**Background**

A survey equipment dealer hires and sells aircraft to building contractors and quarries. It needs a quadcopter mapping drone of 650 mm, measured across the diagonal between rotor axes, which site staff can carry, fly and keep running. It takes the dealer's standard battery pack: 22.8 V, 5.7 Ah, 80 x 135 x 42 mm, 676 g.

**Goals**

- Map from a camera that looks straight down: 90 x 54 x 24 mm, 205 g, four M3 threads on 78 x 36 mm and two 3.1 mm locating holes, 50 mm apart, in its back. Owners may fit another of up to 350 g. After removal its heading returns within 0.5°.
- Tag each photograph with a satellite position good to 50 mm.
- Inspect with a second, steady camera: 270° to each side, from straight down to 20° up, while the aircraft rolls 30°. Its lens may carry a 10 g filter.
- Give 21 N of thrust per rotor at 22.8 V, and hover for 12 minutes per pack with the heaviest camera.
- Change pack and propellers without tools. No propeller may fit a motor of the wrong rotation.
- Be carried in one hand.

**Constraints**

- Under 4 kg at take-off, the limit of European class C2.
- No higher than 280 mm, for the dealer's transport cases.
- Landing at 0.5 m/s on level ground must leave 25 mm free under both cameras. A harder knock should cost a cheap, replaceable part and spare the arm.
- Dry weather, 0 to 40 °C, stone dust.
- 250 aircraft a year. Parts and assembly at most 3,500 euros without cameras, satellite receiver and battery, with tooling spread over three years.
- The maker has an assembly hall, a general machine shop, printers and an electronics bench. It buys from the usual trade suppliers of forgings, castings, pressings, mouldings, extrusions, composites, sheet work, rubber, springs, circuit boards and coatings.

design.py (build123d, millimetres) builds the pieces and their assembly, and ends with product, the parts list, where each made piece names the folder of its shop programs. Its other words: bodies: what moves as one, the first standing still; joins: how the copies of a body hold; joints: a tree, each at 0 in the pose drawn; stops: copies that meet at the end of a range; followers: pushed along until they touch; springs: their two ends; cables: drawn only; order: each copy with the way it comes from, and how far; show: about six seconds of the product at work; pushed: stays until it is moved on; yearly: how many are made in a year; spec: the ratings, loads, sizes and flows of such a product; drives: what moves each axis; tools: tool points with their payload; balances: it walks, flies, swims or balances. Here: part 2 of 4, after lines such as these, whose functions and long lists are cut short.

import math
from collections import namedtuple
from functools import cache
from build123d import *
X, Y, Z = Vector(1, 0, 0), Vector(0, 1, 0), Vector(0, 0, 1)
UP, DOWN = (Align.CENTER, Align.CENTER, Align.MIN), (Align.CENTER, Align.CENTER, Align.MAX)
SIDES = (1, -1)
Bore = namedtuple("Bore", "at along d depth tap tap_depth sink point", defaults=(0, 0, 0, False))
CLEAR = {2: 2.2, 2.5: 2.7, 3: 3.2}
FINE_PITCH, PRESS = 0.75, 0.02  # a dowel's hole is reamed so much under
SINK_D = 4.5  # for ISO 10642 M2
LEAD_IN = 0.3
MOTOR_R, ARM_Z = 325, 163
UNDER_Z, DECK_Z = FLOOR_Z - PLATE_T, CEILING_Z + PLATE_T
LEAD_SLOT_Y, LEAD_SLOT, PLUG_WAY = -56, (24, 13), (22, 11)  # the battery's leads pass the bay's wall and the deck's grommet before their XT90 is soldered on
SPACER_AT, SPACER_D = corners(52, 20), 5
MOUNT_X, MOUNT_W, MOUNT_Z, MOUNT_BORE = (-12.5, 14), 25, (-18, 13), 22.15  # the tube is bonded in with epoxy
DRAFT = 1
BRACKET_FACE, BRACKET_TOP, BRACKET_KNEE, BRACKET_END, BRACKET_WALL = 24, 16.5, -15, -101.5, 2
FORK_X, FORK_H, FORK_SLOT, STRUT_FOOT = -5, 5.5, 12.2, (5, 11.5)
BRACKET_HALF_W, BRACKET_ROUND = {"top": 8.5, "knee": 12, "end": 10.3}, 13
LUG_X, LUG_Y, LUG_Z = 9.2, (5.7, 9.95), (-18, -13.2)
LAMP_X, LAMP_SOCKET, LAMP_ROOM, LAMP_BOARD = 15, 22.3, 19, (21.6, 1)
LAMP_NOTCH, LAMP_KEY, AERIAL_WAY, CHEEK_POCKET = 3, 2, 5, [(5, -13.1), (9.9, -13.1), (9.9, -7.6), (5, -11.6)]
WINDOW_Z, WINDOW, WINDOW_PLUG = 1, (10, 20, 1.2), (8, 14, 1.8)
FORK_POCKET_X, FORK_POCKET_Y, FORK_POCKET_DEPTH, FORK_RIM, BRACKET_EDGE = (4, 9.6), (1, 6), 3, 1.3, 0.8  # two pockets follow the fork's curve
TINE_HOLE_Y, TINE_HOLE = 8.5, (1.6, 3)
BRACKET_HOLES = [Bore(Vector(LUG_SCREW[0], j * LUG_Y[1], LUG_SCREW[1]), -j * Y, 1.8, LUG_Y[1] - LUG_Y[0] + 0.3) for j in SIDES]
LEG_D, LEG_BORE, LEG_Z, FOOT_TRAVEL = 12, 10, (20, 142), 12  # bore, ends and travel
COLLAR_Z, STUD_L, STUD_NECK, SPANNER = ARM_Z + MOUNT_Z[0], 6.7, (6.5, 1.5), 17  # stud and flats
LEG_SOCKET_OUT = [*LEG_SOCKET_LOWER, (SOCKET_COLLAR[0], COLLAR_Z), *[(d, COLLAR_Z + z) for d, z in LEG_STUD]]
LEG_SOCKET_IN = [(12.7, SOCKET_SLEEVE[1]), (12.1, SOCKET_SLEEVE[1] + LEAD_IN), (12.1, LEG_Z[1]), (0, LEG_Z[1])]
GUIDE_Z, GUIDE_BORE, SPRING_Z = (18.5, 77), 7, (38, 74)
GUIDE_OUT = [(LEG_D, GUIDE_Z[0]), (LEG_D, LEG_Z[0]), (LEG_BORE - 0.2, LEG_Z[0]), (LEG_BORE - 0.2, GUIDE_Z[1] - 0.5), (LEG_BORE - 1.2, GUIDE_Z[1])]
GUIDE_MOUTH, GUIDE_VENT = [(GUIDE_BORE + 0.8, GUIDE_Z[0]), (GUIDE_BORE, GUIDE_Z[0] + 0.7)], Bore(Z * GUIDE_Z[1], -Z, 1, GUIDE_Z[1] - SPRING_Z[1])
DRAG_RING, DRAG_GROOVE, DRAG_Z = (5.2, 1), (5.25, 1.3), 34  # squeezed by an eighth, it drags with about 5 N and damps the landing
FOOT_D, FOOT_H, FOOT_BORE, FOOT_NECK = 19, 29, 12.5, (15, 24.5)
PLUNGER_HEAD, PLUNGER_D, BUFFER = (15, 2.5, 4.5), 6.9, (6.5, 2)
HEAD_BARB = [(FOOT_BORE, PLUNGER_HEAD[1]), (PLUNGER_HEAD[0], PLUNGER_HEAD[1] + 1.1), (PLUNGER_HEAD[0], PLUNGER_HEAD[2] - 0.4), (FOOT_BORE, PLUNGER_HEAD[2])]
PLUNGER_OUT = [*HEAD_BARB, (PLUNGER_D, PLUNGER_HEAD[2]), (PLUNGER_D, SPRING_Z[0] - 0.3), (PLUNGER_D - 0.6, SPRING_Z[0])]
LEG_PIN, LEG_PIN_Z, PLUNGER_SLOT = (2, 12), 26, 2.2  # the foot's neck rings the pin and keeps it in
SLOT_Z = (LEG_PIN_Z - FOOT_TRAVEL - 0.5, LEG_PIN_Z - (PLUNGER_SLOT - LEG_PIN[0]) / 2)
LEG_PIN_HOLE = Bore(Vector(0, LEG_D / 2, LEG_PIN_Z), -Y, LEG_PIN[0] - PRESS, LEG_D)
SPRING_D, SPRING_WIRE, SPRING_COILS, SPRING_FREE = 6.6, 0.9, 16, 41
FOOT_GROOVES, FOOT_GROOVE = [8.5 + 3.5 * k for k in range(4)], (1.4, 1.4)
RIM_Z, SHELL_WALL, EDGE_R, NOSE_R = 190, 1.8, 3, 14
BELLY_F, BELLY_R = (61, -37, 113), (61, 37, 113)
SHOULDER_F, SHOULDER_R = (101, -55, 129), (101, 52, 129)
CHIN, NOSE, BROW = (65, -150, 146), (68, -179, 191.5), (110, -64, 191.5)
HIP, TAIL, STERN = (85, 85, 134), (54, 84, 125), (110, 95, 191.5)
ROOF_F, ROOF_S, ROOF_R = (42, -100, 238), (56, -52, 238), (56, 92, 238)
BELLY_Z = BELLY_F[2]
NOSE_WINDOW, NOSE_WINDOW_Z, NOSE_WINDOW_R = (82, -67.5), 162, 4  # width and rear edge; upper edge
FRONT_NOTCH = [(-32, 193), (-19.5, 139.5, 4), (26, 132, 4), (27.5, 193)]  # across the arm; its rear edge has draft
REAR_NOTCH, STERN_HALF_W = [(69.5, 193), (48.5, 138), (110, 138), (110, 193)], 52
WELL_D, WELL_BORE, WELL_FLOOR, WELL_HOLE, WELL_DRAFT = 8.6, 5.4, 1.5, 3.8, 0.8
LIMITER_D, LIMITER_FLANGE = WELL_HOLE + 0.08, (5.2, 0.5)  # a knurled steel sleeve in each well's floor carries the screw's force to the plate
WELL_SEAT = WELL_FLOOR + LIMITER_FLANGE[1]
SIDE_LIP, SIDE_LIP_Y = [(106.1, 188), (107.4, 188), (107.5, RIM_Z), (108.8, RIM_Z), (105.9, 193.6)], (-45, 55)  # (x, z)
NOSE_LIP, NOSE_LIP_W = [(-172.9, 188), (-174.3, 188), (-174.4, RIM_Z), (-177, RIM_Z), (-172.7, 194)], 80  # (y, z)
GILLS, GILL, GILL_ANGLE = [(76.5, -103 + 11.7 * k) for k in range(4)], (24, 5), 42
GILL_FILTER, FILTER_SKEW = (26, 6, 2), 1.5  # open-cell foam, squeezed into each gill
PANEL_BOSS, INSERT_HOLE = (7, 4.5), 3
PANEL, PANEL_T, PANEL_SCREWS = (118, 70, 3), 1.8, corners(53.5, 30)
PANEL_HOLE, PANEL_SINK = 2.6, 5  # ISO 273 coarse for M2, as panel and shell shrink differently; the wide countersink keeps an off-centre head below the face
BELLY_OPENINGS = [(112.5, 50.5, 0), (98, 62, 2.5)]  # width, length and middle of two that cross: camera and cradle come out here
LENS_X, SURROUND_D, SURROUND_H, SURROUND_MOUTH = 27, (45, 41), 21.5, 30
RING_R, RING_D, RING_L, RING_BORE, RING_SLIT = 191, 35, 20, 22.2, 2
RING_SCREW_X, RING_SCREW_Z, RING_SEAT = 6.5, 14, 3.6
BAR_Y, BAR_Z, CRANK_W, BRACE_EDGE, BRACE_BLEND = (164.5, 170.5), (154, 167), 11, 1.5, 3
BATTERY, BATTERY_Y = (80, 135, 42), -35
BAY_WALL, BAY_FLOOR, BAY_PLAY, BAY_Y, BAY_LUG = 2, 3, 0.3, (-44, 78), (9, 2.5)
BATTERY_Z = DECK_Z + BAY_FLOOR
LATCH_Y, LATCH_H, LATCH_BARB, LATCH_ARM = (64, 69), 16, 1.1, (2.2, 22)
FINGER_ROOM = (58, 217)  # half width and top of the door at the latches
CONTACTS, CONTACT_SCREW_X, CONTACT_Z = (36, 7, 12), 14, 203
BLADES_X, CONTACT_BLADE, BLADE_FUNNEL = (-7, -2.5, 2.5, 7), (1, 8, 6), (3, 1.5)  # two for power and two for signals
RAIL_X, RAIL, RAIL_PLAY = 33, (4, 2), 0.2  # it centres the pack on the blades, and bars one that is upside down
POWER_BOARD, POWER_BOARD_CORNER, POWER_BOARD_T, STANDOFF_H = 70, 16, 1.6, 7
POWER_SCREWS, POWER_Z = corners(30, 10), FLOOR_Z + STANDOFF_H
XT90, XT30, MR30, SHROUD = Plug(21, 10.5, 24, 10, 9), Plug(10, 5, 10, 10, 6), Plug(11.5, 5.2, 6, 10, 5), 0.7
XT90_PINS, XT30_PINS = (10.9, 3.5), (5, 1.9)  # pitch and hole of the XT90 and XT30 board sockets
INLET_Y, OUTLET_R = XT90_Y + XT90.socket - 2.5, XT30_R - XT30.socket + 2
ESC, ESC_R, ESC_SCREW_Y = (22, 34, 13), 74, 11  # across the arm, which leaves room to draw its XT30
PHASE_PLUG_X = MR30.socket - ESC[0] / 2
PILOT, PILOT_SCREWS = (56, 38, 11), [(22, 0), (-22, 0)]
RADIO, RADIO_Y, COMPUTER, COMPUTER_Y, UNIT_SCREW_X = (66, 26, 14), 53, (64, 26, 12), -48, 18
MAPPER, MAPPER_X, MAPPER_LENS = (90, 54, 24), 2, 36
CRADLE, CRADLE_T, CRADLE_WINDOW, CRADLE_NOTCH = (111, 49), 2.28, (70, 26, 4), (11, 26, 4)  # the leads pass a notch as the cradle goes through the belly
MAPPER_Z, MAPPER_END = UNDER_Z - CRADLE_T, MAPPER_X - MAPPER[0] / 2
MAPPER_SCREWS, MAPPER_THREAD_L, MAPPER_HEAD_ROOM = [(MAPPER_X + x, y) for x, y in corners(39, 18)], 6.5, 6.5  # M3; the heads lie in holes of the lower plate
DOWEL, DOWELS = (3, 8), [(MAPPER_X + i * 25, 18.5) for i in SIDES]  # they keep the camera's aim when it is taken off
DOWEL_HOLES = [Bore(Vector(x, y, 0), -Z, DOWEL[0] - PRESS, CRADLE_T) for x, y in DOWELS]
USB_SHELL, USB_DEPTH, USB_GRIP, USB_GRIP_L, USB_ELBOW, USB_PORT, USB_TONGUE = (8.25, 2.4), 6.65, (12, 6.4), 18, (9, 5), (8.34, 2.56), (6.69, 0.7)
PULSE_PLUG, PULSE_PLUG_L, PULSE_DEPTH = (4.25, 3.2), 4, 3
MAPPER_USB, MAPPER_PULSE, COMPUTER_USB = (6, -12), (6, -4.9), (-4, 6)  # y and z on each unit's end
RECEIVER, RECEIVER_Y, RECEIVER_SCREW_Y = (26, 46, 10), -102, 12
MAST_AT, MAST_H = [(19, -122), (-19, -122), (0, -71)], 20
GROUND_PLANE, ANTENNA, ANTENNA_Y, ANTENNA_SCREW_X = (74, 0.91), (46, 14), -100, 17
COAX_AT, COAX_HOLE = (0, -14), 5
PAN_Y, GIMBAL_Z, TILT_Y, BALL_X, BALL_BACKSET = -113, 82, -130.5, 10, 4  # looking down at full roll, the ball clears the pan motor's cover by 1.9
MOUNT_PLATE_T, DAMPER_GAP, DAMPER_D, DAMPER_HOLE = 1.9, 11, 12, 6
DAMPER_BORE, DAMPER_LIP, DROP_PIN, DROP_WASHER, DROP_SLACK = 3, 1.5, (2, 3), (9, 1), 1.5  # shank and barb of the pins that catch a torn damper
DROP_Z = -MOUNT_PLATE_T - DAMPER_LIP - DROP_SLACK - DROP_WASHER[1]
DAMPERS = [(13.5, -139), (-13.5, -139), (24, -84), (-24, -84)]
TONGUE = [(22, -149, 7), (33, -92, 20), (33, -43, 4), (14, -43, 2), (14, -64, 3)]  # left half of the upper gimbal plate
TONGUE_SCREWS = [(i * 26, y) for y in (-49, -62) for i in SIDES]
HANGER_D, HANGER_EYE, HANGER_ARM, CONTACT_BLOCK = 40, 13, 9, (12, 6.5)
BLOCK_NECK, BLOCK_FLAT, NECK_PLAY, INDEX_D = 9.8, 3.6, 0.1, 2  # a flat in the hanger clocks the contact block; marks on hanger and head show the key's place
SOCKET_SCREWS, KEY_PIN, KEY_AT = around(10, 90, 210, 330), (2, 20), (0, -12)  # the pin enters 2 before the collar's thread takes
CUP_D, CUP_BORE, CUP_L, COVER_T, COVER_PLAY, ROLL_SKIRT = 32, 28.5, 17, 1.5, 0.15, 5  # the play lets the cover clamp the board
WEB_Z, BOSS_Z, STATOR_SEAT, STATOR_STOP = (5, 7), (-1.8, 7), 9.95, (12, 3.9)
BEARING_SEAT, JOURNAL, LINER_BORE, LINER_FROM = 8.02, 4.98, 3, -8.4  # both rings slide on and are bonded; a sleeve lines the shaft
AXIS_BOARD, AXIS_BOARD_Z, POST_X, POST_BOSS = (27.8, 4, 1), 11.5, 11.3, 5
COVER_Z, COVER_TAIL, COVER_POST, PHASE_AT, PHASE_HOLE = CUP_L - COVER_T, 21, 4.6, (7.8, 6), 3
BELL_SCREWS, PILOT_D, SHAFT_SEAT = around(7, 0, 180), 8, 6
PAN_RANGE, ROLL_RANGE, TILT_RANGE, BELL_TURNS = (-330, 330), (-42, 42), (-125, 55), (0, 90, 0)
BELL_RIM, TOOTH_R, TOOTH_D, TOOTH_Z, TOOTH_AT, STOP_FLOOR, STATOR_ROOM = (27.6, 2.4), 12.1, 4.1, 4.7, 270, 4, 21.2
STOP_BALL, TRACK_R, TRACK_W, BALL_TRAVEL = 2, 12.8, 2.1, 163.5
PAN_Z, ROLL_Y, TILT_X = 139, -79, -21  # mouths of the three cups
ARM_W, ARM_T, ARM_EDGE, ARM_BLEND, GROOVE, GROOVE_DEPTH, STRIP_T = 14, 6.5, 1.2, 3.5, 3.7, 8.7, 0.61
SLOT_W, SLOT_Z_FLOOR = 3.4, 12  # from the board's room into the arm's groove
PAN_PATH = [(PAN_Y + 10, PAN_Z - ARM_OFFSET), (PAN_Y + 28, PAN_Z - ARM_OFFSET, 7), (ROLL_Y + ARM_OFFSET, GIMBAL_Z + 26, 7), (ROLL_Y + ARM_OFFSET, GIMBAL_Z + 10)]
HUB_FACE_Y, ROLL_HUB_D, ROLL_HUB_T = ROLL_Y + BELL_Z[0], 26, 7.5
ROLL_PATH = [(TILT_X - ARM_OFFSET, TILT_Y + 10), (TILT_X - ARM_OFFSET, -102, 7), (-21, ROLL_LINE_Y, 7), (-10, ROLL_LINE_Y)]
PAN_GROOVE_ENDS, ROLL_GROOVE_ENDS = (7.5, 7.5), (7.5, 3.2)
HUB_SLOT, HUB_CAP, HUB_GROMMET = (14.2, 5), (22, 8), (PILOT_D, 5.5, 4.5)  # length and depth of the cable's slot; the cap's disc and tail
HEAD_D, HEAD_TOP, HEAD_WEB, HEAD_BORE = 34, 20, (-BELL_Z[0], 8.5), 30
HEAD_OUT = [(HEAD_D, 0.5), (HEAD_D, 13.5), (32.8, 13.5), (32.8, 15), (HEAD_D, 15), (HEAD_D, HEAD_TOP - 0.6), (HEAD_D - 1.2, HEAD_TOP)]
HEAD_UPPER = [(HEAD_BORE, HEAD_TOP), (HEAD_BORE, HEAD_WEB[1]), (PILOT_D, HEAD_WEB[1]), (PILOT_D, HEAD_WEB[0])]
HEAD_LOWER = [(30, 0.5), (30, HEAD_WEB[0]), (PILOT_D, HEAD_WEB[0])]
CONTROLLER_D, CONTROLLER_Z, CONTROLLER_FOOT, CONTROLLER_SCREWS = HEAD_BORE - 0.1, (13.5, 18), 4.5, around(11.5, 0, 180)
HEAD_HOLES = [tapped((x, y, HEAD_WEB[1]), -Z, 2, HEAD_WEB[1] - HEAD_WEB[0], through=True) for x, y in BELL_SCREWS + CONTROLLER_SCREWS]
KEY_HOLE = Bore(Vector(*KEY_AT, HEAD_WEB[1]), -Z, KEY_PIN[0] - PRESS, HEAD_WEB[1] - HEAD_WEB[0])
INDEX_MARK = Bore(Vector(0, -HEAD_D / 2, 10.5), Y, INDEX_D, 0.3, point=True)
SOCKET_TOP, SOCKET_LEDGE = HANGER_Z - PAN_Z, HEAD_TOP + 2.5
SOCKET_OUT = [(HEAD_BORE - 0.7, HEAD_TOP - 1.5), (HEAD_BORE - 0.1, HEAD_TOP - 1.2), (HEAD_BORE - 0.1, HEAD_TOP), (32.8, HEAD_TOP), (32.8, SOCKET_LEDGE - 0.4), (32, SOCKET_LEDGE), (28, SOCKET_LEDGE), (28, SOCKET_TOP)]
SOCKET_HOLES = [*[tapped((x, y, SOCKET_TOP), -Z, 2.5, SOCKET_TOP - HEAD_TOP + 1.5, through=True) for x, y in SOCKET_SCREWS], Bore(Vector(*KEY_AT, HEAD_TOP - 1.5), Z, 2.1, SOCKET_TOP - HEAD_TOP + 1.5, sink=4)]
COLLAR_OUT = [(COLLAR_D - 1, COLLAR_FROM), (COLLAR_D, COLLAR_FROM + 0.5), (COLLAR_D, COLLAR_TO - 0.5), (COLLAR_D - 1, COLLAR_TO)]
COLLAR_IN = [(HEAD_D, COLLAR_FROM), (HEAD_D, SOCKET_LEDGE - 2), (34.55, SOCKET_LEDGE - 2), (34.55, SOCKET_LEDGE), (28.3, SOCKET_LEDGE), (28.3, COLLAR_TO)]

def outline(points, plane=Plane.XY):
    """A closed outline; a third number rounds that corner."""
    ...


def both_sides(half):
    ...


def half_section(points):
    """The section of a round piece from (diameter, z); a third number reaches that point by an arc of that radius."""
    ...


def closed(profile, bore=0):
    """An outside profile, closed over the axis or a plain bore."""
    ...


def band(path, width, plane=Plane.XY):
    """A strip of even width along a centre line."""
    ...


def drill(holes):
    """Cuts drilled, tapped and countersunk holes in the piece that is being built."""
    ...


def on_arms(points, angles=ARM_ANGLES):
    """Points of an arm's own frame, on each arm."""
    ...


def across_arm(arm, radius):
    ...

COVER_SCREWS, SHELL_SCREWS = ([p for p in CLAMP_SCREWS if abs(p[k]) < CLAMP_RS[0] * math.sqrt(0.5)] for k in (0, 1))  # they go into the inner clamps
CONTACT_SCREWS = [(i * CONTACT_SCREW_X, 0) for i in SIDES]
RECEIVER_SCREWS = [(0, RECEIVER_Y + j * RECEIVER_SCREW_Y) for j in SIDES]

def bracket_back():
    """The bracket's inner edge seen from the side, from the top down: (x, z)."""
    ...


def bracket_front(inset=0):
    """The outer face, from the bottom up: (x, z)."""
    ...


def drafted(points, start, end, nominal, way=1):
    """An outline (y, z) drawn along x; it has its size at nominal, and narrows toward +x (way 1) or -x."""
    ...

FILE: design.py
def bracket_hollows():
    """What the core forms: lamp room, aerial channel and the fork's slot."""
    cap, floor = MOUNT_X[1], BRACKET_FACE - BRACKET_WALL
    shoulder, lean = LAMP_X + LAMP_BOARD[1], 2 * math.tan(math.radians(DRAFT))
    half_w = {k: w - BRACKET_WALL for k, w in BRACKET_HALF_W.items()}
    channel = [(half_w["end"], BRACKET_END + FORK_H + 1), (half_w["knee"] - 0.2, LUG_Z[0] - 0.2), (LUG_Y[0] - 0.1, LUG_Z[0] - 0.2), (LUG_Y[0] - 0.1, -12.8), (AERIAL_WAY / 2, -12.8), (AERIAL_WAY / 2, -8)]
    with BuildPart() as hollows:
        add(drafted(both_sides(channel), FORK_X - 1, floor, cap))
        extrude(outline([*bracket_front(BRACKET_WALL), (FORK_X - 2, BRACKET_TOP + 2), (FORK_X - 2, BRACKET_END - 2)], Plane.XZ), 20, both=True, mode=Mode.INTERSECT)
        for pocket in (both_sides([(6.5, 12.7), (6.5, BRACKET_TOP - 1.8)]), CHEEK_POCKET, [(-y, z) for y, z in CHEEK_POCKET]):
            add(drafted(pocket, cap - 1, floor - 0.5, cap))
        with Locations(Plane.YZ):
            add(Solid.revolve(half_section(closed([(LAMP_SOCKET, cap - 1), (LAMP_SOCKET, shoulder), (LAMP_ROOM, shoulder), (LAMP_ROOM - lean * (floor - shoulder), floor)])).face(), 360, Axis.Z))
        with Locations((shoulder, 0, LAMP_ROOM / 2 + 0.1)):
            Box(LAMP_BOARD[1] - 0.1, LAMP_KEY, 2, align=(Align.MAX, Align.CENTER, Align.MIN), mode=Mode.SUBTRACT)  # the key of the lamp board
        with BuildSketch(Plane.XY.offset(BRACKET_END - 1)):
            Circle(FORK_SLOT / 2)
            Polygon((0, -FORK_SLOT / 2), (0, FORK_SLOT / 2), (FORK_X - 1, FORK_SLOT / 2 + 0.3), (FORK_X - 1, -FORK_SLOT / 2 - 0.3), align=None)
        extrude(amount=FORK_H + 4)
        with BuildSketch(Plane.YZ.offset(FORK_X - 1)):
            with Locations([(j * TINE_HOLE_Y, BRACKET_END + FORK_H / 2) for j in SIDES]):
                Circle(TINE_HOLE[0] / 2)
        extrude(amount=TINE_HOLE[1] + 1)
    return hollows.part


def fork_pockets():
    (inner, outer), (near, far), rim = FORK_POCKET_X, FORK_POCKET_Y, FORK_SLOT / 2 + FORK_RIM
    start, height = Plane.XY.offset(BRACKET_END - 1), FORK_POCKET_DEPTH + 1
    with BuildPart() as pockets:
        extrude(outline([(inner, near), (outer, near), (outer, far), (inner, far)], start), height, taper=DRAFT)
        with Locations(start):
            Cone(rim, rim + height * math.tan(math.radians(DRAFT)), height, align=UP, mode=Mode.SUBTRACT)
        fillet([e for e in pockets.edges() if abs(e.tangent_at().Z) > 0.9], 0.4)
        mirror(about=Plane.XZ)
    return pockets.part


def make_leg_bracket(drilled=True):
    cap = MOUNT_X[1]
    with BuildPart() as bracket:
        face = [(BRACKET_HALF_W["end"], BRACKET_END), (BRACKET_HALF_W["knee"], -6), (BRACKET_ROUND + 1, 0, BRACKET_ROUND), (BRACKET_HALF_W["top"], 11), (BRACKET_HALF_W["top"], BRACKET_TOP, 1.5)]
        add(drafted(both_sides(face), FORK_X - 1, BRACKET_FACE + 1, cap))
        extrude(outline(bracket_back() + bracket_front(), Plane.XZ), 20, both=True, mode=Mode.INTERSECT)
        front = [f for f in bracket.faces() if f.normal_at().X > 0.9]
        fillet([e for f in front for e in f.edges() if sum(e in g.edges() for g in front) == 1 and e.center().Z > BRACKET_END + 1], BRACKET_EDGE)
        for j in SIDES:  # lugs that reach into the mount's channel
            add(drafted([(j * y, z) for y, z in zip(LUG_Y + LUG_Y[::-1], (LUG_Z[0], LUG_Z[0], LUG_Z[1], LUG_Z[1]))], LUG_X, cap, cap, way=-1))
        add(bracket_hollows(), mode=Mode.SUBTRACT)
        add(fork_pockets(), mode=Mode.SUBTRACT)
        with BuildSketch(Plane.YZ.offset(BRACKET_FACE)):
            RectangleRounded(WINDOW_PLUG[0] + 0.3, WINDOW_PLUG[1] + 0.3, 1)
        extrude(amount=-BRACKET_WALL, mode=Mode.SUBTRACT)
        drill(BRACKET_HOLES if drilled else [])
    return bracket.part


def make_lamp_window():
    with BuildPart() as window:
        with BuildSketch():
            with Locations((0, WINDOW_Z)):
                RectangleRounded(*WINDOW[:2], 1)
        extrude(amount=WINDOW[2])
        with BuildSketch():
            RectangleRounded(*WINDOW_PLUG[:2], 1)
            RectangleRounded(WINDOW_PLUG[0] - 2 * WINDOW[2], WINDOW_PLUG[1] - 2 * WINDOW[2], 0.5, mode=Mode.SUBTRACT)
        extrude(amount=-WINDOW_PLUG[2])
    return window.part


def make_lamp_board():
    with BuildPart() as board:
        with BuildSketch():
            Circle(LAMP_BOARD[0] / 2)
            with Locations((0, -LAMP_BOARD[0] / 2)):
                SlotOverall(12, LAMP_NOTCH, rotation=90, mode=Mode.SUBTRACT)  # for the aerial's lead
            with Locations((0, LAMP_BOARD[0] / 2)):
                RectangleRounded(LAMP_KEY + 0.3, 3.4, 0.5, mode=Mode.SUBTRACT)
        extrude(amount=LAMP_BOARD[1])
    return board.part


def make_leg_socket():
    with BuildPart() as socket:
        revolve(half_section([*LEG_SOCKET_OUT, (0, LEG_SOCKET_OUT[-1][1]), *LEG_SOCKET_IN[::-1]]))
        Box(SPANNER, 2 * SPANNER, ARM_Z, align=UP, mode=Mode.INTERSECT)
    return socket.part


def make_leg_tube():
    with BuildPart() as tube:
        revolve(half_section(closed([(LEG_D, z) for z in LEG_Z], LEG_BORE)))
        drill([LEG_PIN_HOLE])
    return tube.part


def make_leg_guide():
    with BuildPart() as guide:
        revolve(half_section(closed(GUIDE_OUT)))
        drill([Bore(Z * GUIDE_Z[0], Z, GUIDE_BORE, SPRING_Z[1] - GUIDE_Z[0]), LEG_PIN_HOLE, GUIDE_VENT])
        revolve(half_section(closed(GUIDE_MOUTH)), mode=Mode.SUBTRACT)
    return guide.part


def make_foot_plunger():
    with BuildPart() as plunger:
        revolve(half_section(closed(PLUNGER_OUT)))
        revolve(half_section(closed([(GUIDE_BORE, DRAG_Z + k * DRAG_GROOVE[1] / 2) for k in SIDES], DRAG_GROOVE[0])), mode=Mode.SUBTRACT)
        with BuildSketch(Plane.XZ):
            with Locations((0, sum(SLOT_Z) / 2)):
                SlotCenterToCenter(SLOT_Z[1] - SLOT_Z[0], PLUNGER_SLOT, rotation=90)
        extrude(amount=PLUNGER_D, both=True, mode=Mode.SUBTRACT)
    return plunger.part


def make_foot_spring():
    with BuildPart() as spring:
        Cylinder(SPRING_D / 2, SPRING_Z[1] - SPRING_Z[0], align=UP)
        Hole(SPRING_D / 2 - SPRING_WIRE)
    return spring.part


def foot_room():
    return closed([*HEAD_BARB, (FOOT_BORE + 0.3, FOOT_H)])


def make_foot():
    with BuildPart() as foot:
        revolve(half_section(closed([(FOOT_D, 0), (FOOT_D, FOOT_NECK[1] - 2), (FOOT_NECK[0], FOOT_NECK[1]), (FOOT_NECK[0], FOOT_H)])))
        for z in FOOT_GROOVES:
            width, depth = FOOT_GROOVE
            revolve(half_section([(FOOT_D, z - width / 2 - 0.3), (FOOT_D, z + width / 2 + 0.3), (FOOT_D - 2 * depth, z + width / 2 - 0.2), (FOOT_D - 2 * depth, z - width / 2 + 0.2)]), mode=Mode.SUBTRACT)
        fillet([e for e in foot.edges().filter_by(GeomType.CIRCLE) if e.radius > FOOT_D / 2 - 0.01], 0.7)
        revolve(half_section(foot_room()), mode=Mode.SUBTRACT)
    return foot.part


# ---------------------------------------------------------------- shell, cover, belly panel and brace
def right(point):
    return (-point[0], *point[1:])


def faceted(facets, inset, radius=0):
    """The left half of all that lies behind these facets, each moved in by inset. A radius rounds the edge between two facets."""
    with BuildPart() as body:
        with Locations((0, -40, RIM_Z - 15)):
            Box(200, 420, 160, align=(Align.MIN, Align.CENTER, Align.CENTER))
        planes = []
        for a, b, c in (map(Vector, facet) for facet in facets):
            normal = (b - a).cross(c - a).normalized()
            normal *= math.copysign(1, normal.dot(a - Z * RIM_Z))
            planes.append(Plane(a - normal * inset, z_dir=normal))
            split(bisect_by=planes[-1], keep=Keep.BOTTOM)
        if radius > inset:
            fillet([e for e in body.edges() if all(plane.contains(e.center(), 1e-4) for plane in planes)], radius - inset)
    return body.part


@cache
def hull(inset=0):
    """The lower shell's skin, or the room that far inside it. The cheek's two facets meet in a shallow valley."""
    nose, high_cheek, low_cheek, side = (CHIN, NOSE, right(NOSE)), (CHIN, NOSE, BROW), (CHIN, SHOULDER_F, BROW), (SHOULDER_F, SHOULDER_R, BROW)
    chin, jaw, chine = (BELLY_F, CHIN, right(CHIN)), (BELLY_F, SHOULDER_F, CHIN), (BELLY_F, BELLY_R, SHOULDER_F)
    belly, tail, haunch, stern = (BELLY_F, BELLY_R, right(BELLY_R)), (BELLY_R, TAIL, right(TAIL)), (BELLY_R, SHOULDER_R, TAIL), (TAIL, right(TAIL), STERN)
    with BuildPart() as body:
        for cheek in (high_cheek, low_cheek):
            with BuildPart():
                add(faceted([nose, cheek], inset, NOSE_R))
                add(faceted([cheek, side], inset, NOSE_R), mode=Mode.INTERSECT)
                add(faceted([cheek, jaw], inset, EDGE_R), mode=Mode.INTERSECT)
        for edge in ((side, chine), (nose, chin), (tail, stern)):
            add(faceted(edge, inset, EDGE_R), mode=Mode.INTERSECT)
        add(faceted([belly, haunch], inset), mode=Mode.INTERSECT)
        split(bisect_by=Plane.XY.offset(RIM_Z + bool(inset)), keep=Keep.BOTTOM)
        mirror(about=Plane.YZ)
    return body.part


def wells(points, foot, way, length, hollow=False):
    """Screw wells that stand on a centre plate and widen away from it, or the hollows in them."""
    radius, grow = (WELL_BORE if hollow else WELL_D) / 2, length * math.tan(math.radians(WELL_DRAFT))
    with BuildPart() as body:
        with Locations([Plane((x, y, foot), z_dir=way) for x, y in points]):
            with Locations((0, 0, WELL_FLOOR * hollow)):
                Cone(radius, radius + grow, length, align=UP)
            if hollow:
                Cylinder(WELL_HOLE / 2, WELL_FLOOR, align=UP)
    return body.part


def shell_holes():
    with BuildPart() as holes:
        add(wells(SHELL_SCREWS, UNDER_Z, -Z, UNDER_Z - BELLY_Z, hollow=True))
        with Locations([(x, y, BELLY_Z) for x, y in PANEL_SCREWS]):
            Cylinder(INSERT_HOLE / 2, PANEL_BOSS[1], align=UP)  # for heat-set inserts
    return holes.part


def shell_windows():
    """The openings whose edges look down: belly, nose and the sides' rear corners."""
    corner_y, ledge_z = REAR_NOTCH[1]
    with BuildPart() as windows:
        with BuildSketch(Plane.XY.offset(NOSE_WINDOW_Z)):
            with Locations((0, NOSE_WINDOW[1])):
                Rectangle(NOSE_WINDOW[0], 120, align=(Align.CENTER, Align.MAX))
        extrude(amount=-70, taper=-DRAFT)
        fillet(windows.edges(), NOSE_WINDOW_R)
        with BuildSketch(Plane.XY.offset(BELLY_Z - 1)):
            for width, length, y in BELLY_OPENINGS:
                with Locations((0, y)):
                    RectangleRounded(width, length, 3)
        extrude(amount=SHELL_WALL + 1)
        with BuildPart():
            extrude(outline(REAR_NOTCH, Plane.YZ.offset(HIP[0] + 1)), 35)
            hip = [(SHOULDER_R[0], corner_y + 1), HIP[:2], (HIP[0], 105), (120, 105), (120, corner_y + 1)]
            extrude(outline(hip, Plane.XY.offset(ledge_z + 1)), BELLY_Z - ledge_z, taper=-DRAFT)
            mirror(about=Plane.YZ)
    return windows.part


def battery_door():
    with BuildPart() as door:
        low, high, half = BATTERY_Z - 1.5, BATTERY_Z + BATTERY[2] + 1.5, BATTERY[0] / 2 + 2.5
        extrude(outline(both_sides([(half, low, 3), (half + 0.2, RIM_Z), (half - 0.6, high, 3)]), Plane.XZ.offset(-STERN[1] - 10)), 25)
    return door.part


def make_shell():
    with BuildPart() as bosses:
        add(wells(SHELL_SCREWS, UNDER_Z, -Z, UNDER_Z - BELLY_Z))
        with Locations([(x, y, BELLY_Z) for x, y in PANEL_SCREWS]):
            Cone(PANEL_BOSS[0] / 2, PANEL_BOSS[0] / 2 - 0.15, PANEL_BOSS[1], align=UP)
        add(hull(SHELL_WALL / 2), mode=Mode.INTERSECT)
    with BuildPart() as notches:
        extrude(outline(FRONT_NOTCH, across_arm(0, 105)), 60)
        (_, top), (_, ledge_z), *_ = REAR_NOTCH
        extrude(outline([(STERN_HALF_W + 1, top), (STERN_HALF_W, ledge_z), (HIP[0] + 5, ledge_z), (HIP[0] + 5, top)], Plane.XZ.offset(-STERN[1] - 10)), 30)
        mirror(about=Plane.YZ)
    with BuildPart() as shell:
        add(hull())
        add(hull(SHELL_WALL), mode=Mode.SUBTRACT)
        add(bosses.part)
        for opening in (shell_windows(), notches.part, battery_door(), shell_holes()):
            add(opening, mode=Mode.SUBTRACT)
    return shell.part


@cache
def roof(inset=0):
    """The cover's skin, or the room that far inside it. At the rim it is the shell's mirror image."""
    top, bonnet = (ROOF_F, ROOF_R, right(ROOF_R)), (NOSE, right(NOSE), ROOF_F)
    temple, wing, flank = (NOSE, BROW, ROOF_F), (BROW, ROOF_F, ROOF_S), (BROW, STERN, ROOF_S)
    with BuildPart() as body:
        add(faceted([wing], inset))
        for edge in ((bonnet, temple), (top, flank)):
            add(faceted(edge, inset, 2 * EDGE_R), mode=Mode.INTERSECT)
        mirror(about=Plane.YZ)
        add(hull(inset).mirror(Plane.XY.offset(RIM_Z)), mode=Mode.INTERSECT)
    return body.part


def cover_wells(hollow=False):
    return wells(COVER_SCREWS, DECK_Z, Z, ROOF_F[2] - DECK_Z, hollow)


def make_top_cover():
    with BuildPart() as under_roof:
        add(roof(SHELL_WALL / 2))
        with Locations((0, 0, RIM_Z)):
            Box(2 * BROW[0], 2 * BROW[0], RIM_Z - DECK_Z, align=DOWN)
        add(cover_wells(), mode=Mode.INTERSECT)
    with BuildPart() as cover:
        add(roof())
        add(roof(SHELL_WALL), mode=Mode.SUBTRACT)
        add(under_roof.part)
        for i in SIDES:
            extrude(outline([(i * x, z) for x, z in SIDE_LIP], Plane.XZ.offset(-SIDE_LIP_Y[1])), SIDE_LIP_Y[1] - SIDE_LIP_Y[0])
        extrude(outline(NOSE_LIP, Plane.YZ), NOSE_LIP_W / 2, both=True)
        with BuildSketch(Plane.XY.offset(RIM_Z + 6)):
            with Locations(GILLS):
                RectangleRounded(*GILL, 1.5, rotation=GILL_ANGLE)
            mirror(about=Plane.YZ)
        extrude(amount=45, mode=Mode.SUBTRACT)
        half, top = FINGER_ROOM
        extrude(outline(both_sides([(half + 0.3, RIM_Z - 1), (half, top, 4)]), Plane.XZ.offset(-STERN[1] - 10)), 25, mode=Mode.SUBTRACT)
        for opening in (battery_door(), cover_wells(hollow=True)):
            add(opening, mode=Mode.SUBTRACT)
    return cover.part


def make_limiter():
    """z = 0 lies on the plate."""
    with BuildPart() as limiter:
        revolve(half_section(closed([(LIMITER_D, 0), (LIMITER_D, WELL_FLOOR), (LIMITER_FLANGE[0], WELL_FLOOR), (LIMITER_FLANGE[0], WELL_SEAT)], CLEAR[2.5])))
    return limiter.part


def make_gill_filter():
    length, width, thickness = GILL_FILTER
    with BuildPart() as foam:
        extrude(outline([((i * length - j * FILTER_SKEW) / 2, j * width / 2, 1.5) for i, j in ((1, 1), (-1, 1), (-1, -1), (1, -1))]), thickness)
    return foam.part


def make_belly_panel():
    """Its upper face, which lies on the shell, is z = 0."""
    with BuildPart() as panel:
        with BuildSketch():
            RectangleRounded(*PANEL)
        extrude(amount=-PANEL_T)
        (root, tip), end = SURROUND_D, -PANEL_T - SURROUND_H
        with BuildPart(mode=Mode.PRIVATE) as surround:
            revolve(half_section(closed([(tip - 2, end), (tip, end + 1), (root - 2, -PANEL_T - 2), (root, -PANEL_T - 1.5), (root, -PANEL_T)])))
        with Locations((LENS_X, 0)):
            add(surround.part)
            Cylinder(MAPPER_LENS / 2 + 1, -end - 1.8, align=DOWN, mode=Mode.SUBTRACT)
            Hole(SURROUND_MOUTH / 2)
        drill([Bore(Vector(x, y, -PANEL_T), Z, PANEL_HOLE, PANEL_T, sink=PANEL_SINK) for x, y in PANEL_SCREWS])
    return panel.part

def make_brace():
    """z = 0 is the height of the tubes."""
    diagonal = math.sqrt(2)
    inner, outer = (RING_R - RING_L / 2) * diagonal, (RING_R - RING_L / 2 + CRANK_W) * diagonal
    half = [(inner - BAR_Y[0], BAR_Y[0], 3), (inner / 2, inner / 2), (outer / 2, outer / 2), (outer - BAR_Y[1], BAR_Y[1], 5)]
    ring_plane = across_arm(2, RING_R)
    with BuildPart() as brace:
        extrude(outline([(0, BAR_Y[0]), *half, (0, BAR_Y[1])], Plane.XY.offset(BAR_Z[0] - ARM_Z)), BAR_Z[1] - BAR_Z[0])
        with Locations(ring_plane.offset(-RING_L / 2)):
            Cylinder(RING_D / 2, CRANK_W, rotation=(0, 0, 90), align=UP)
        fillet([e for e in brace.edges().filter_by(Axis(ring_plane.origin, ring_plane.z_dir)) if e.center().Z < BAR_Z[1] - ARM_Z + 1], BRACE_BLEND)
        fillet([e for e in brace.edges() if e.center().X > 1 and abs(e.length - CRANK_W) > 0.01 and abs(e.length - BAR_Z[1] + BAR_Z[0]) > 0.01], BRACE_EDGE)
        with BuildPart():
            with Locations(ring_plane):
                ring = Cylinder(RING_D / 2, RING_L, rotation=(0, 0, 90))
            fillet(ring.edges().filter_by(GeomType.CIRCLE), BRACE_EDGE)
        with Locations(ring_plane):
            Cylinder(RING_BORE / 2, 2 * RING_L, mode=Mode.SUBTRACT)
            Box(RING_SLIT, RING_D, RING_L, align=(Align.CENTER, Align.MIN, Align.CENTER), mode=Mode.SUBTRACT)
        across = ring_plane.x_dir
        for i in SIDES:
            at = ring_plane.from_local_coords((0, RING_SCREW_Z, i * RING_SCREW_X))
            drill([Bore(at - across * RING_SEAT, -across, 4.6, 12), Bore(at, -across, 2.4, RING_SEAT), Bore(at, across, 1.7, 7)])
        mirror(about=Plane.YZ)
    return brace.part


# ---------------------------------------------------------------- battery, bay and electronics
def make_battery_bay():
    """Its underside is z = 0."""
    room = (BATTERY[0] + 2 * BAY_PLAY, BATTERY[2] + 2 * BAY_PLAY)
    middle, length = sum(BAY_Y) / 2, BAY_Y[1] - BAY_Y[0]
    with BuildPart() as bay:
        with BuildSketch(Plane.XZ.offset(-BAY_Y[1])):
            RectangleRounded(room[0] + 2 * BAY_WALL, room[1] + BAY_FLOOR + BAY_WALL, 3, align=(Align.CENTER, Align.MIN))
        extrude(amount=length)
        with BuildSketch():
            for y in {y for x, y in SPACER_AT}:
                with Locations((0, y)):
                    SlotCenterToCenter(2 * SPACER_AT[0][0], BAY_LUG[0])
            with Locations(SPACER_AT):
                Circle(1.45, mode=Mode.SUBTRACT)
        extrude(amount=BAY_LUG[1])
        with BuildSketch(Plane.XZ.offset(-BAY_Y[1])):
            with Locations((0, BAY_FLOOR)):
                RectangleRounded(*room, 1, align=(Align.CENTER, Align.MIN))
        extrude(amount=length - BAY_WALL, mode=Mode.SUBTRACT)
        rail = both_sides([(RAIL[0] / 2, BAY_Y[0] + BAY_WALL), (RAIL[0] / 2, BAY_Y[1] - 4), (RAIL[0] / 2 - 1, BAY_Y[1])])
        extrude(outline([(RAIL_X + x, y) for x, y in rail], Plane.XY.offset(BAY_FLOOR)), RAIL[1])
        for y, z in ((0, BAY_FLOOR), (middle + 28, 0)):  # windows in roof and floor, which cool the pack
            with BuildSketch(Plane.XY.offset(z)):
                with Locations((0, y)):
                    RectangleRounded(56, 32, 5)
            extrude(amount=60, mode=Mode.SUBTRACT)
        with Locations(PILOT_SCREWS):
            Cylinder(3, 1.8, align=UP, mode=Mode.SUBTRACT)  # over the screws' heads
        with BuildSketch(Plane.YZ):
            with Locations((sum(LATCH_Y) / 2, BAY_FLOOR + BATTERY[2] / 2)):
                Rectangle(LATCH_Y[1] - LATCH_Y[0] + 0.8, LATCH_H + 1.5)  # the latches catch here
        extrude(amount=50, both=True, mode=Mode.SUBTRACT)
        with BuildSketch(Plane.XZ.offset(-BAY_Y[0])):
            with Locations((0, CONTACT_Z - DECK_Z)):
                SlotOverall(*PLUG_WAY)
                with Locations(CONTACT_SCREWS):
                    Circle(1.45)
        extrude(amount=-BAY_WALL, mode=Mode.SUBTRACT)
    return bay.part


def make_battery():
    """Six-cell pack with a button, four lights and a latch on each side; z = 0 is its underside."""
    width, length, height = BATTERY
    face, thick, root = BATTERY_Y + length, LATCH_ARM[0], LATCH_Y[0] - LATCH_ARM[1]
    with BuildPart() as pack:
        with Locations((0, BATTERY_Y, 0)):
            Box(*BATTERY, align=(Align.CENTER, Align.MIN, Align.MIN))
        chamfer(pack.edges(), 1.5)
        for i in SIDES:
            side = i * width / 2
            with Locations((side, root, height / 2)):
                Box(6 * thick, face - root, LATCH_H + 2, align=(Align.CENTER, Align.MIN, Align.CENTER), mode=Mode.SUBTRACT)
            arm = [(-thick, root), (0, root), (0, LATCH_Y[0]), (LATCH_BARB, LATCH_Y[1] - 1), (LATCH_BARB, LATCH_Y[1]), (0, LATCH_Y[1]), (0, face - 2), (-thick, face - 2)]
            extrude(outline([(side + i * u, y) for u, y in arm], Plane.XY.offset(height / 2)), LATCH_H / 2, both=True)
        with BuildSketch(Plane.XZ.offset(-face)):
            with Locations((18, height / 2)):
                Circle(7)
            with Locations([(-8 * k, height / 2) for k in range(4)]):
                SlotOverall(9, 1.6, rotation=90)
        extrude(amount=0.6, mode=Mode.SUBTRACT)
        with Locations([(x, BATTERY_Y, CONTACT_Z - BATTERY_Z) for x in BLADES_X]):
            Box(CONTACT_BLADE[0], CONTACT_BLADE[2] + 0.5, CONTACT_BLADE[1] + 1.2, align=(Align.CENTER, Align.MIN, Align.CENTER), mode=Mode.SUBTRACT)
        for x in BLADES_X:
            funnel = both_sides([(BLADE_FUNNEL[0] / 2, 0), (CONTACT_BLADE[0] / 2, BLADE_FUNNEL[1])])
            extrude(outline([(x + u, BATTERY_Y + v) for u, v in funnel], Plane.XY.offset(CONTACT_Z - BATTERY_Z)), CONTACT_BLADE[1] / 2 + 0.6, both=True, mode=Mode.SUBTRACT)
        with Locations((RAIL_X, BATTERY_Y, 0)):
            Box(RAIL[0] + 2 * RAIL_PLAY, length, RAIL[1] + BAY_PLAY, align=(Align.CENTER, Align.MIN, Align.MIN), mode=Mode.SUBTRACT)
    return pack.part


def unit(size, screws, fins=0):
    """A cased unit that stands on z = 0, with M2.5 threads in its foot and ribs on its lid."""
    with BuildPart() as case:
        with BuildSketch():
            RectangleRounded(*size[:2], 2)
        extrude(amount=size[2])
        if fins:
            with Locations((0, 0, size[2])), GridLocations(0, (size[1] - 4) / fins, 1, fins):
                Box(size[0] - 8, 1.6, 1.5, align=DOWN, mode=Mode.SUBTRACT)
        drill([Bore(Vector(x, y), Z, 2.5, 5) for x, y in screws])
    return case.part


UNITS = {
    "Motor controller": (ESC, [(0, j * ESC_SCREW_Y) for j in SIDES], 8),
    "Flight controller": (PILOT, PILOT_SCREWS),
    "Radio": (RADIO, [(i * UNIT_SCREW_X, 0) for i in SIDES], 6),
    "Computer": (COMPUTER, [(i * UNIT_SCREW_X, 0) for i in SIDES], 6),
    "Receiver": (RECEIVER, [(0, j * RECEIVER_SCREW_Y) for j in SIDES]),
}


def make_battery_contacts():
    with BuildPart() as block:
        add(unit((CONTACTS[0], CONTACTS[2], CONTACTS[1]), CONTACT_SCREWS))
        with Locations([(x, 0, CONTACTS[1]) for x in BLADES_X]):
            Box(*CONTACT_BLADE, align=UP)
    return block.part


def make_block(size):
    with BuildPart() as block:
        Box(*size, align=UP)
    return block.part


def make_plug(size, length, shrouded):
    """One half of a power connector. The halves meet at x = 0 and this one lies along +x; the two cut corners key it."""
    def keyed(inset):
        half, top, cut = size.width / 2 - inset, size.height - inset, size.height / 4
        return outline(both_sides([(half, inset), (half, top - cut), (half - cut, top)]), Plane.YZ)

    with BuildPart() as plug:
        extrude(keyed(0), length, dir=X)
        extrude(keyed(SHROUD if shrouded else SHROUD - PRESS), size.stroke, dir=X if shrouded else -X, mode=Mode.SUBTRACT if shrouded else Mode.ADD)
    return plug.part


def make_motor_controller():
    """The socket of the phase leads stands on its lid and faces the arm."""
    socket = make_plug(MR30, MR30.socket, False)
    with BuildPart() as controller:
        add(unit(*UNITS["Motor controller"]))
        with Locations(Pos(PHASE_PLUG_X, 0, ESC[2]) * Rot(0, 0, 180)):
            add(socket)
    return controller.part


def make_power_board():
    with BuildPart() as board:
        with BuildSketch() as blank:
            Rectangle(POWER_BOARD, POWER_BOARD)
            chamfer(blank.vertices(), POWER_BOARD_CORNER)
            with Locations(POWER_SCREWS):
                Circle(CLEAR[2.5] / 2, mode=Mode.SUBTRACT)
            with Locations([(i * XT90_PINS[0] / 2, INLET_Y) for i in SIDES]):
                Circle(XT90_PINS[1] / 2, mode=Mode.SUBTRACT)
            with Locations(on_arms([(OUTLET_R, i * XT30_PINS[0] / 2) for i in SIDES])):
                Circle(XT30_PINS[1] / 2, mode=Mode.SUBTRACT)
        extrude(amount=POWER_BOARD_T)
    return board.part


def cradle_blank():
    depth, width, corner = CRADLE_NOTCH
    with BuildSketch() as sketch:
        RectangleRounded(*CRADLE, 3)
        RectangleRounded(*CRADLE_WINDOW, mode=Mode.SUBTRACT)
        with Locations([(i * CRADLE[0] / 2, 0) for i in SIDES]):
            RectangleRounded(2 * depth, width, corner, mode=Mode.SUBTRACT)
        fillet([v for v in sketch.vertices() if abs(v.X) > CRADLE[0] / 2 - 0.01 and abs(v.Y) < width / 2 + 0.01], 2)
        with Locations(SPACER_AT):
            Circle(CLEAR[2.5] / 2, mode=Mode.SUBTRACT)
        with Locations(MAPPER_SCREWS):
            Circle(CLEAR[3] / 2, mode=Mode.SUBTRACT)
    return sketch.sketch


def make_camera_cradle():
    """z = 0 lies against the lower plate."""
    with BuildPart() as cradle:
        extrude(cradle_blank(), -CRADLE_T)
        drill(DOWEL_HOLES)
    return cradle.part


def port(x, y, z):
    """A port in a unit's right end; its z points outward."""
    return Plane((x, y, z), x_dir=-Y, z_dir=-X)


def usb_ring(size, plane=Plane.XY, grip=0):
    """The room round a port's tongue, or a plug's shell with the contacts that grip the tongue."""
    with BuildSketch(plane) as ring:
        SlotOverall(*size)
        Rectangle(*[side - grip for side in USB_TONGUE], mode=Mode.SUBTRACT)
    return ring.sketch


def make_usb_plug(angled):
    """z = 0 lies on the port's mouth. The angled plug's cable leaves along x."""
    (width, height), (length, elbow) = USB_GRIP, USB_ELBOW if angled else (USB_GRIP_L, 0)
    with BuildPart() as plug:
        with BuildSketch():
            with Locations((elbow / 2, 0)):
                RectangleRounded(width + elbow, height, 2)
        extrude(amount=length)
        extrude(usb_ring(USB_SHELL, grip=PRESS), -USB_DEPTH)
    return plug.part


def make_computer():
    """It hangs upside down, so its port lies on the other side of its middle."""
    with BuildPart() as computer:
        add(unit(*UNITS["Computer"]))
        extrude(usb_ring(USB_PORT, port(-COMPUTER[0] / 2, -COMPUTER_USB[0], COMPUTER_USB[1])), -USB_DEPTH, mode=Mode.SUBTRACT)
    return computer.part


def make_mapping_camera():
    """Its back is z = 0, and the lens looks down."""
    reach = MAPPER_Z - (BELLY_Z - PANEL_T - SURROUND_H)
    with BuildPart() as lens:
        revolve(half_section([(0, -MAPPER[2]), (MAPPER_LENS, -MAPPER[2]), (MAPPER_LENS, 2.5 - reach), (SURROUND_MOUTH - 2, 2.5 - reach), (SURROUND_MOUTH - 2, 0.6 - reach), (24, 0.6 - reach), (19, 2.5 - reach), (0, 1.2 - reach, -36)]))
    with BuildPart() as camera:
        with BuildSketch():
            with Locations((MAPPER_X, 0)):
                RectangleRounded(*MAPPER[:2], 5)
        extrude(amount=-MAPPER[2])
        fillet(camera.edges().group_by(Axis.Z)[-1], 3)
        with Locations((LENS_X, 0)):
            add(lens.part)
        drill([Bore(Vector(x, y), -Z, d, MAPPER_THREAD_L) for points, d in ((MAPPER_SCREWS, 3), (DOWELS, DOWEL[0] + 0.1)) for x, y in points])
        extrude(usb_ring(USB_PORT, port(MAPPER_END, *MAPPER_USB)), -USB_DEPTH, mode=Mode.SUBTRACT)
        with Locations(port(MAPPER_END, *MAPPER_PULSE)):
            Box(*[side - PRESS for side in PULSE_PLUG], PULSE_DEPTH, align=DOWN, mode=Mode.SUBTRACT)
    return camera.part


def make_ground_plane():
    with BuildPart() as disc:
        with BuildSketch():
            Circle(GROUND_PLANE[0] / 2)
            with Locations([(x, y - ANTENNA_Y) for x, y in MAST_AT] + [(i * ANTENNA_SCREW_X, 0) for i in SIDES]):
                Circle(CLEAR[2.5] / 2, mode=Mode.SUBTRACT)
            with Locations(COAX_AT):
                Circle(COAX_HOLE / 2, mode=Mode.SUBTRACT)
        extrude(amount=GROUND_PLANE[1])
    return disc.part


def make_survey_antenna():
    with BuildPart() as antenna:
        Cylinder(ANTENNA[0] / 2, ANTENNA[1], align=UP)
        fillet(antenna.edges().sort_by(Axis.Z)[-1], 7)
        drill([Bore(X * i * ANTENNA_SCREW_X, Z, 2.5, 5) for i in SIDES])
    return antenna.part


# ---------------------------------------------------------------- gimbal
def make_gimbal_tongue():
    with BuildPart() as tongue:
        with BuildSketch():
            add(outline(both_sides(TONGUE)))
            with Locations(DAMPERS):
                Circle(DAMPER_HOLE / 2, mode=Mode.SUBTRACT)
            with Locations(MAST_AT + RECEIVER_SCREWS + TONGUE_SCREWS):
                Circle(CLEAR[2.5] / 2, mode=Mode.SUBTRACT)
        extrude(amount=MOUNT_PLATE_T)
    return tongue.part


def block_neck(play=0):
    with BuildSketch() as neck:
        Circle(BLOCK_NECK / 2 + play)
        with Locations((0, BLOCK_FLAT + play)):
            Rectangle(BLOCK_NECK, BLOCK_NECK, align=(Align.CENTER, Align.MIN), mode=Mode.SUBTRACT)
    return neck.sketch


def make_gimbal_hanger():
    """The damped plate; its origin is on the pan axis."""
    eyes = [(x, y - PAN_Y) for x, y in DAMPERS]
    with BuildPart() as hanger:
        with BuildSketch():
            Circle(HANGER_D / 2)
            for eye in eyes:
                SlotCenterPoint(Vector(eye) / 2, eye, HANGER_ARM)
            with Locations(eyes):
                Circle(HANGER_EYE / 2)
                Circle(DAMPER_HOLE / 2, mode=Mode.SUBTRACT)
            with Locations(*SOCKET_SCREWS, KEY_AT):
                Circle(CLEAR[2.5] / 2, mode=Mode.SUBTRACT)
            with Locations((0, -HANGER_D / 2)):
                Circle(INDEX_D / 2, mode=Mode.SUBTRACT)
            add(block_neck(NECK_PLAY), mode=Mode.SUBTRACT)
        extrude(amount=MOUNT_PLATE_T)
    return hanger.part


def make_damper():
    """z = 0 lies on the hanger; a lip behind each plate holds it."""
    lip, plate = DAMPER_HOLE + 2.5, MOUNT_PLATE_T
    lower = [(DAMPER_HOLE - 1, -plate - DAMPER_LIP), (lip, -plate - 0.5), (lip, -plate), (DAMPER_HOLE, -plate), (DAMPER_HOLE, 0), (lip, 0), (lip, 1)]
    upper = [(d, DAMPER_GAP - z) for d, z in lower[::-1]]
    with BuildPart() as damper:
        revolve(half_section(closed([*lower, (*upper[0], DAMPER_D / 2 + 0.5), *upper[1:]], DAMPER_BORE)))
    return damper.part


def make_drop_pin():
    """In the damper's frame. Its neck sticks in the damper's top; the shank and the washer hang clear of the hanger until a damper gives way."""
    (shank, barb), (head, thick), top = DROP_PIN, DROP_WASHER, DAMPER_GAP + MOUNT_PLATE_T + DAMPER_LIP
    groove = [(barb, DROP_Z - 0.6), (barb, DROP_Z), (shank, DROP_Z), (shank, DROP_Z + thick), (barb, DROP_Z + thick), (barb, DROP_Z + thick + 0.3), (shank, DROP_Z + thick + 0.8)]
    with BuildPart() as pin:
        revolve(half_section(closed([(shank - 0.6, DROP_Z - 2.2), *groove, (shank, DAMPER_GAP - 1), (DAMPER_BORE, DAMPER_GAP), (DAMPER_BORE, top), (head, top), (head, top + thick)])))
    return pin.part


def make_drop_washer():
    """Its four fingers spring over the pin's barb, into the groove behind it."""
    with BuildPart() as washer:
        with BuildSketch():
            Circle(DROP_WASHER[0] / 2)
            Circle(DROP_PIN[0] / 2, mode=Mode.SUBTRACT)
            with PolarLocations(0, 2, angular_range=180):
                SlotOverall(DROP_WASHER[0] - 2, 0.4, mode=Mode.SUBTRACT)
        extrude(amount=DROP_WASHER[1])
    return washer.part


def make_gimbal_socket():
    with BuildPart() as socket:
        revolve(half_section(closed(SOCKET_OUT, CONTACT_BLOCK[0])))
        drill(SOCKET_HOLES)
    return socket.part


def make_contact_block():
    """z = 0 lies against the hanger; its spring pins reach down to the gimbal controller's pads."""
    with BuildPart() as block:
        Cylinder(CONTACT_BLOCK[0] / 2 - 0.05, CONTACT_BLOCK[1], align=DOWN)
        extrude(block_neck(), MOUNT_PLATE_T)
        with GridLocations(2, 2.5, 5, 2):
            Cylinder(0.5, SOCKET_TOP - CONTROLLER_Z[1], align=DOWN)
    return block.part


def make_gimbal_controller():
    under, top = CONTROLLER_Z
    with BuildPart() as controller:
        revolve(half_section(closed([(CONTROLLER_D, z) for z in CONTROLLER_Z])))
        with Locations([(x, y, under) for x, y in CONTROLLER_SCREWS]):
            Cylinder(CONTROLLER_FOOT / 2, under - HEAD_WEB[1], align=DOWN)
        drill([Bore(Vector(x, y, top), -Z, CLEAR[2], top - HEAD_WEB[1], sink=SINK_D) for x, y in CONTROLLER_SCREWS])
        drill([Bore(Vector(*KEY_AT, top), -Z, KEY_PIN[0] + 0.1, top - under)])
    return controller.part


def make_twist_collar():
    with BuildPart() as collar:
        revolve(half_section(COLLAR_OUT + COLLAR_IN[::-1]))
    return collar.part


def make_gimbal_head():
    with BuildPart() as head:
        revolve(half_section(HEAD_OUT + HEAD_UPPER + HEAD_LOWER[::-1]))
        drill([*HEAD_HOLES, KEY_HOLE, INDEX_MARK])
    return head.part


def cup_floor():
    """The floor of the board's room, between the two posts."""
    with BuildSketch(Plane.XY.offset(WEB_Z[1])) as floor:
        Circle(CUP_BORE / 2)
        for i in SIDES:
            SlotCenterPoint((i * CUP_BORE / 2, 0), (i * POST_X, 0), POST_BOSS, mode=Mode.SUBTRACT)
        fillet([v for v in floor.vertices() if Vector(v).length > CUP_BORE / 2 - 0.01], 2)
    return floor.sketch


def cable_slot(end, plane):
    with BuildSketch(plane) as slot:
        SlotCenterPoint((0, end / 2), (0, end - SLOT_W / 2), SLOT_W)
    return slot.sketch


def cup_slot():
    return cable_slot(COVER_TAIL - 0.5, Plane.XY.offset(SLOT_Z_FLOOR))


def hub_slot(plane=Plane.XY):
    return cable_slot(HUB_SLOT[0], plane)


def arc_slot(radius, width, start, end, z):
    with BuildSketch(Plane.XY.offset(z)) as slot:
        with BuildLine():
            arc = CenterArc((0, 0), radius, start, end - start)
        SlotArc(arc, width)
    return slot.sketch


def ball_track():
    """Its ends lie on the ball at the ends of its travel."""
    half = BALL_TRAVEL - math.degrees((TRACK_W - STOP_BALL) / 2 / TRACK_R)
    return arc_slot(TRACK_R, TRACK_W, TOOTH_AT - 180 - half, TOOTH_AT - 180 + half, WEB_Z[0])


def motor_floor(axis):
    """The deep part of the motor's room in the pan (0), roll (1) or tilt cup (2): round the stator, and wherever the tooth runs."""
    with BuildSketch(Plane.XY.offset(STOP_FLOOR)) as floor:
        Circle((STATOR_ROOM if axis else CUP_BORE) / 2)
        if axis:
            add(arc_slot(TOOTH_R, TOOTH_D, *[TOOTH_AT + BELL_TURNS[axis] + end for end in (ROLL_RANGE, TILT_RANGE)[axis - 1]], 0))
        Circle(STATOR_STOP[0] / 2, mode=Mode.SUBTRACT)
    return floor.sketch


def cup_rooms(axis, skirt=0):
    """What is machined out of a motor cup: the motor's room round the stator boss, and the board's room with two posts."""
    with BuildPart() as rooms:
        revolve(half_section([(BEARING_SEAT, -skirt - 4), (CUP_BORE, -skirt - 4), (CUP_BORE, STOP_FLOOR), (STATOR_STOP[0], STOP_FLOOR), STATOR_STOP, (STATOR_SEAT, STATOR_STOP[1]), (STATOR_SEAT, BOSS_Z[0]), (BEARING_SEAT, BOSS_Z[0])]))
        extrude(motor_floor(axis), WEB_Z[0] - STOP_FLOOR, dir=Z)
        if not axis:
            extrude(ball_track(), STOP_BALL / 2, dir=Z)
        mouth = BEARING_SEAT + 2 * LEAD_IN
        revolve(half_section(closed([(mouth, -skirt - 4), (mouth, BOSS_Z[0]), (BEARING_SEAT, BOSS_Z[0] + LEAD_IN), (BEARING_SEAT, BOSS_Z[1] - LEAD_IN), (mouth, BOSS_Z[1])])))
        extrude(cup_floor(), AXIS_BOARD_Z - WEB_Z[1])
        with Locations((0, 0, AXIS_BOARD_Z)):
            Cylinder(CUP_BORE / 2, COVER_Z - AXIS_BOARD_Z, align=UP)
        extrude(cup_slot(), COVER_Z - SLOT_Z_FLOOR)
        with Locations((0, COVER_TAIL, COVER_Z - COVER_PLAY)):
            Box(CUP_D + 2, CUP_D + 8, 3, align=(Align.CENTER, Align.MAX, Align.MIN))
        with Locations([(i * POST_X, 0, STOP_FLOOR) for i in SIDES]):
            Cylinder(1, AXIS_BOARD_Z - STOP_FLOOR, align=UP)
        with Locations((*PHASE_AT, STOP_FLOOR)):
            Cylinder(PHASE_HOLE / 2, WEB_Z[1] - STOP_FLOOR, align=UP)
    return rooms.part


# The three cups in the product's frame, in which both arms are drawn; y of each cup points along its arm.
PAN_CUP = Plane((0, PAN_Y, PAN_Z), x_dir=-X, z_dir=-Z)
ROLL_CUP = Plane((0, ROLL_Y, GIMBAL_Z), x_dir=-X, z_dir=Y)
TILT_CUP = Plane((TILT_X, TILT_Y, GIMBAL_Z), x_dir=Z, z_dir=-X)
PAN_SIDE, ROLL_SIDE = Plane.YZ.offset(-ARM_W / 2), Plane.XY.offset(GIMBAL_Z + ARM_W / 2)  # the faces with the grooves
ROLL_HUB = Plane((0, HUB_FACE_Y, GIMBAL_Z), x_dir=Z, z_dir=-Y)


def shortened(path, start, end):
    """A centre line with so much taken off each end."""
    cut = lambda a, b, by: tuple(Vector(*a[:2]) + (Vector(*b[:2]) - Vector(*a[:2])).normalized() * by)[:2]
    return [cut(path[0], path[1], start), *path[1:-1], cut(path[-1], path[-2], end)]


def arm_groove(path, side, way, ends):
    with BuildPart() as groove:
        extrude(band(shortened(path, *ends), GROOVE, side), GROOVE_DEPTH, dir=way)
        fillet(groove.faces().sort_by(Axis((0, 0, 0), way))[-1].edges(), 0.6)
    return groove.part


def arm_bar(path, side, way, ends):
    """The bar between two motors, with a groove for the cable in one side."""
    with BuildPart() as bar:
        extrude(band(path, ARM_T, side), ARM_W, dir=way)
        far = bar.faces().sort_by(Axis((0, 0, 0), way))[-1]
        fillet([e for e in far.edges() if abs(e.length - ARM_T) > 1e-3], ARM_EDGE)
        add(arm_groove(path, side, way, ends), mode=Mode.SUBTRACT)
    return bar.part


def arm_root(diameter):
    """Where a bar flares into a cup or the hub; the bar runs along y, and its outer face is z = 0."""
    with BuildPart() as root:
        extrude(keyhole(diameter, ARM_W, diameter / 2 + 0.6, ARM_BLEND), -ARM_T)
        fillet([e for e in root.edges().filter_by(Plane.XY) if e.center().Y < diameter / 2 + 0.59], ARM_EDGE)
    return root.part


def cup_blank(skirt=0, stock=0):
    with BuildPart() as cup:
        add(Pos(0, 0, CUP_L) * arm_root(CUP_D))
        revolve(half_section(closed([(CUP_D, -skirt - stock), (CUP_D, CUP_L)])))
        revolve(half_section(closed([(STATOR_STOP[0], BOSS_Z[0] - stock), (STATOR_STOP[0], 1)])))
    return cup.part


def pan_arm_blank(stock=0):
    with BuildPart() as blank:
        add(arm_bar(PAN_PATH, PAN_SIDE, X, PAN_GROOVE_ENDS))
        add(PAN_CUP * cup_blank(0, stock))
        add(ROLL_CUP * cup_blank(ROLL_SKIRT, stock))
    return blank.part


def roll_arm_blank(stock=0):
    with BuildPart() as blank:
        add(arm_bar(ROLL_PATH, ROLL_SIDE, -Z, ROLL_GROOVE_ENDS))
        add(TILT_CUP * cup_blank(0, stock))
        add(ROLL_HUB.offset(ROLL_HUB_T) * arm_root(ROLL_HUB_D))
        with Locations(ROLL_HUB.offset(-stock)):
            Cylinder(ROLL_HUB_D / 2, ROLL_HUB_T + stock, align=UP)
    return blank.part


def make_pan_arm():
    with BuildPart() as arm:
        add(pan_arm_blank())
        add(PAN_CUP * cup_rooms(0), mode=Mode.SUBTRACT)
        add(ROLL_CUP * cup_rooms(1, ROLL_SKIRT), mode=Mode.SUBTRACT)
    return arm.part


def make_roll_arm():
    with BuildPart() as arm:
        add(roll_arm_blank())
        add(TILT_CUP * cup_rooms(2), mode=Mode.SUBTRACT)
        with BuildSketch(ROLL_HUB):
            Circle(PILOT_D / 2)
            with Locations(BELL_SCREWS):
                Circle(1)  # M2
        extrude(amount=ROLL_HUB_T, mode=Mode.SUBTRACT)
        extrude(hub_slot(ROLL_HUB.offset(ROLL_HUB_T)), -HUB_SLOT[1], mode=Mode.SUBTRACT)
    return arm.part


def groove_strip(path, ends):
    with BuildPart() as strip:
        extrude(band(shortened(path, *[end - 1 for end in ends]), ARM_T - 0.4), STRIP_T)
    return strip.part


def make_pan_strip():
    return groove_strip(PAN_PATH, PAN_GROOVE_ENDS)


def make_roll_strip():
    return groove_strip(ROLL_PATH, ROLL_GROOVE_ENDS)


def keyhole(diameter, tail_w, tail_l, blend):
    with BuildSketch() as sketch:
        Circle(diameter / 2)
        Rectangle(tail_w, tail_l, align=(Align.CENTER, Align.MIN))
        fillet([v for v in sketch.vertices() if abs(abs(v.X) - tail_w / 2) < 1e-3 and v.Y < tail_l - 1], blend)
    return sketch.sketch


def make_hub_cap():
    with BuildPart() as cap:
        extrude(keyhole(*HUB_CAP, HUB_SLOT[0] + 1.5, 2), STRIP_T)
    return cap.part


def make_hub_grommet():
    with BuildPart() as grommet:
        add(make_ring(*HUB_GROMMET))
        extrude(hub_slot(), HUB_GROMMET[2], mode=Mode.SUBTRACT)
    return grommet.part
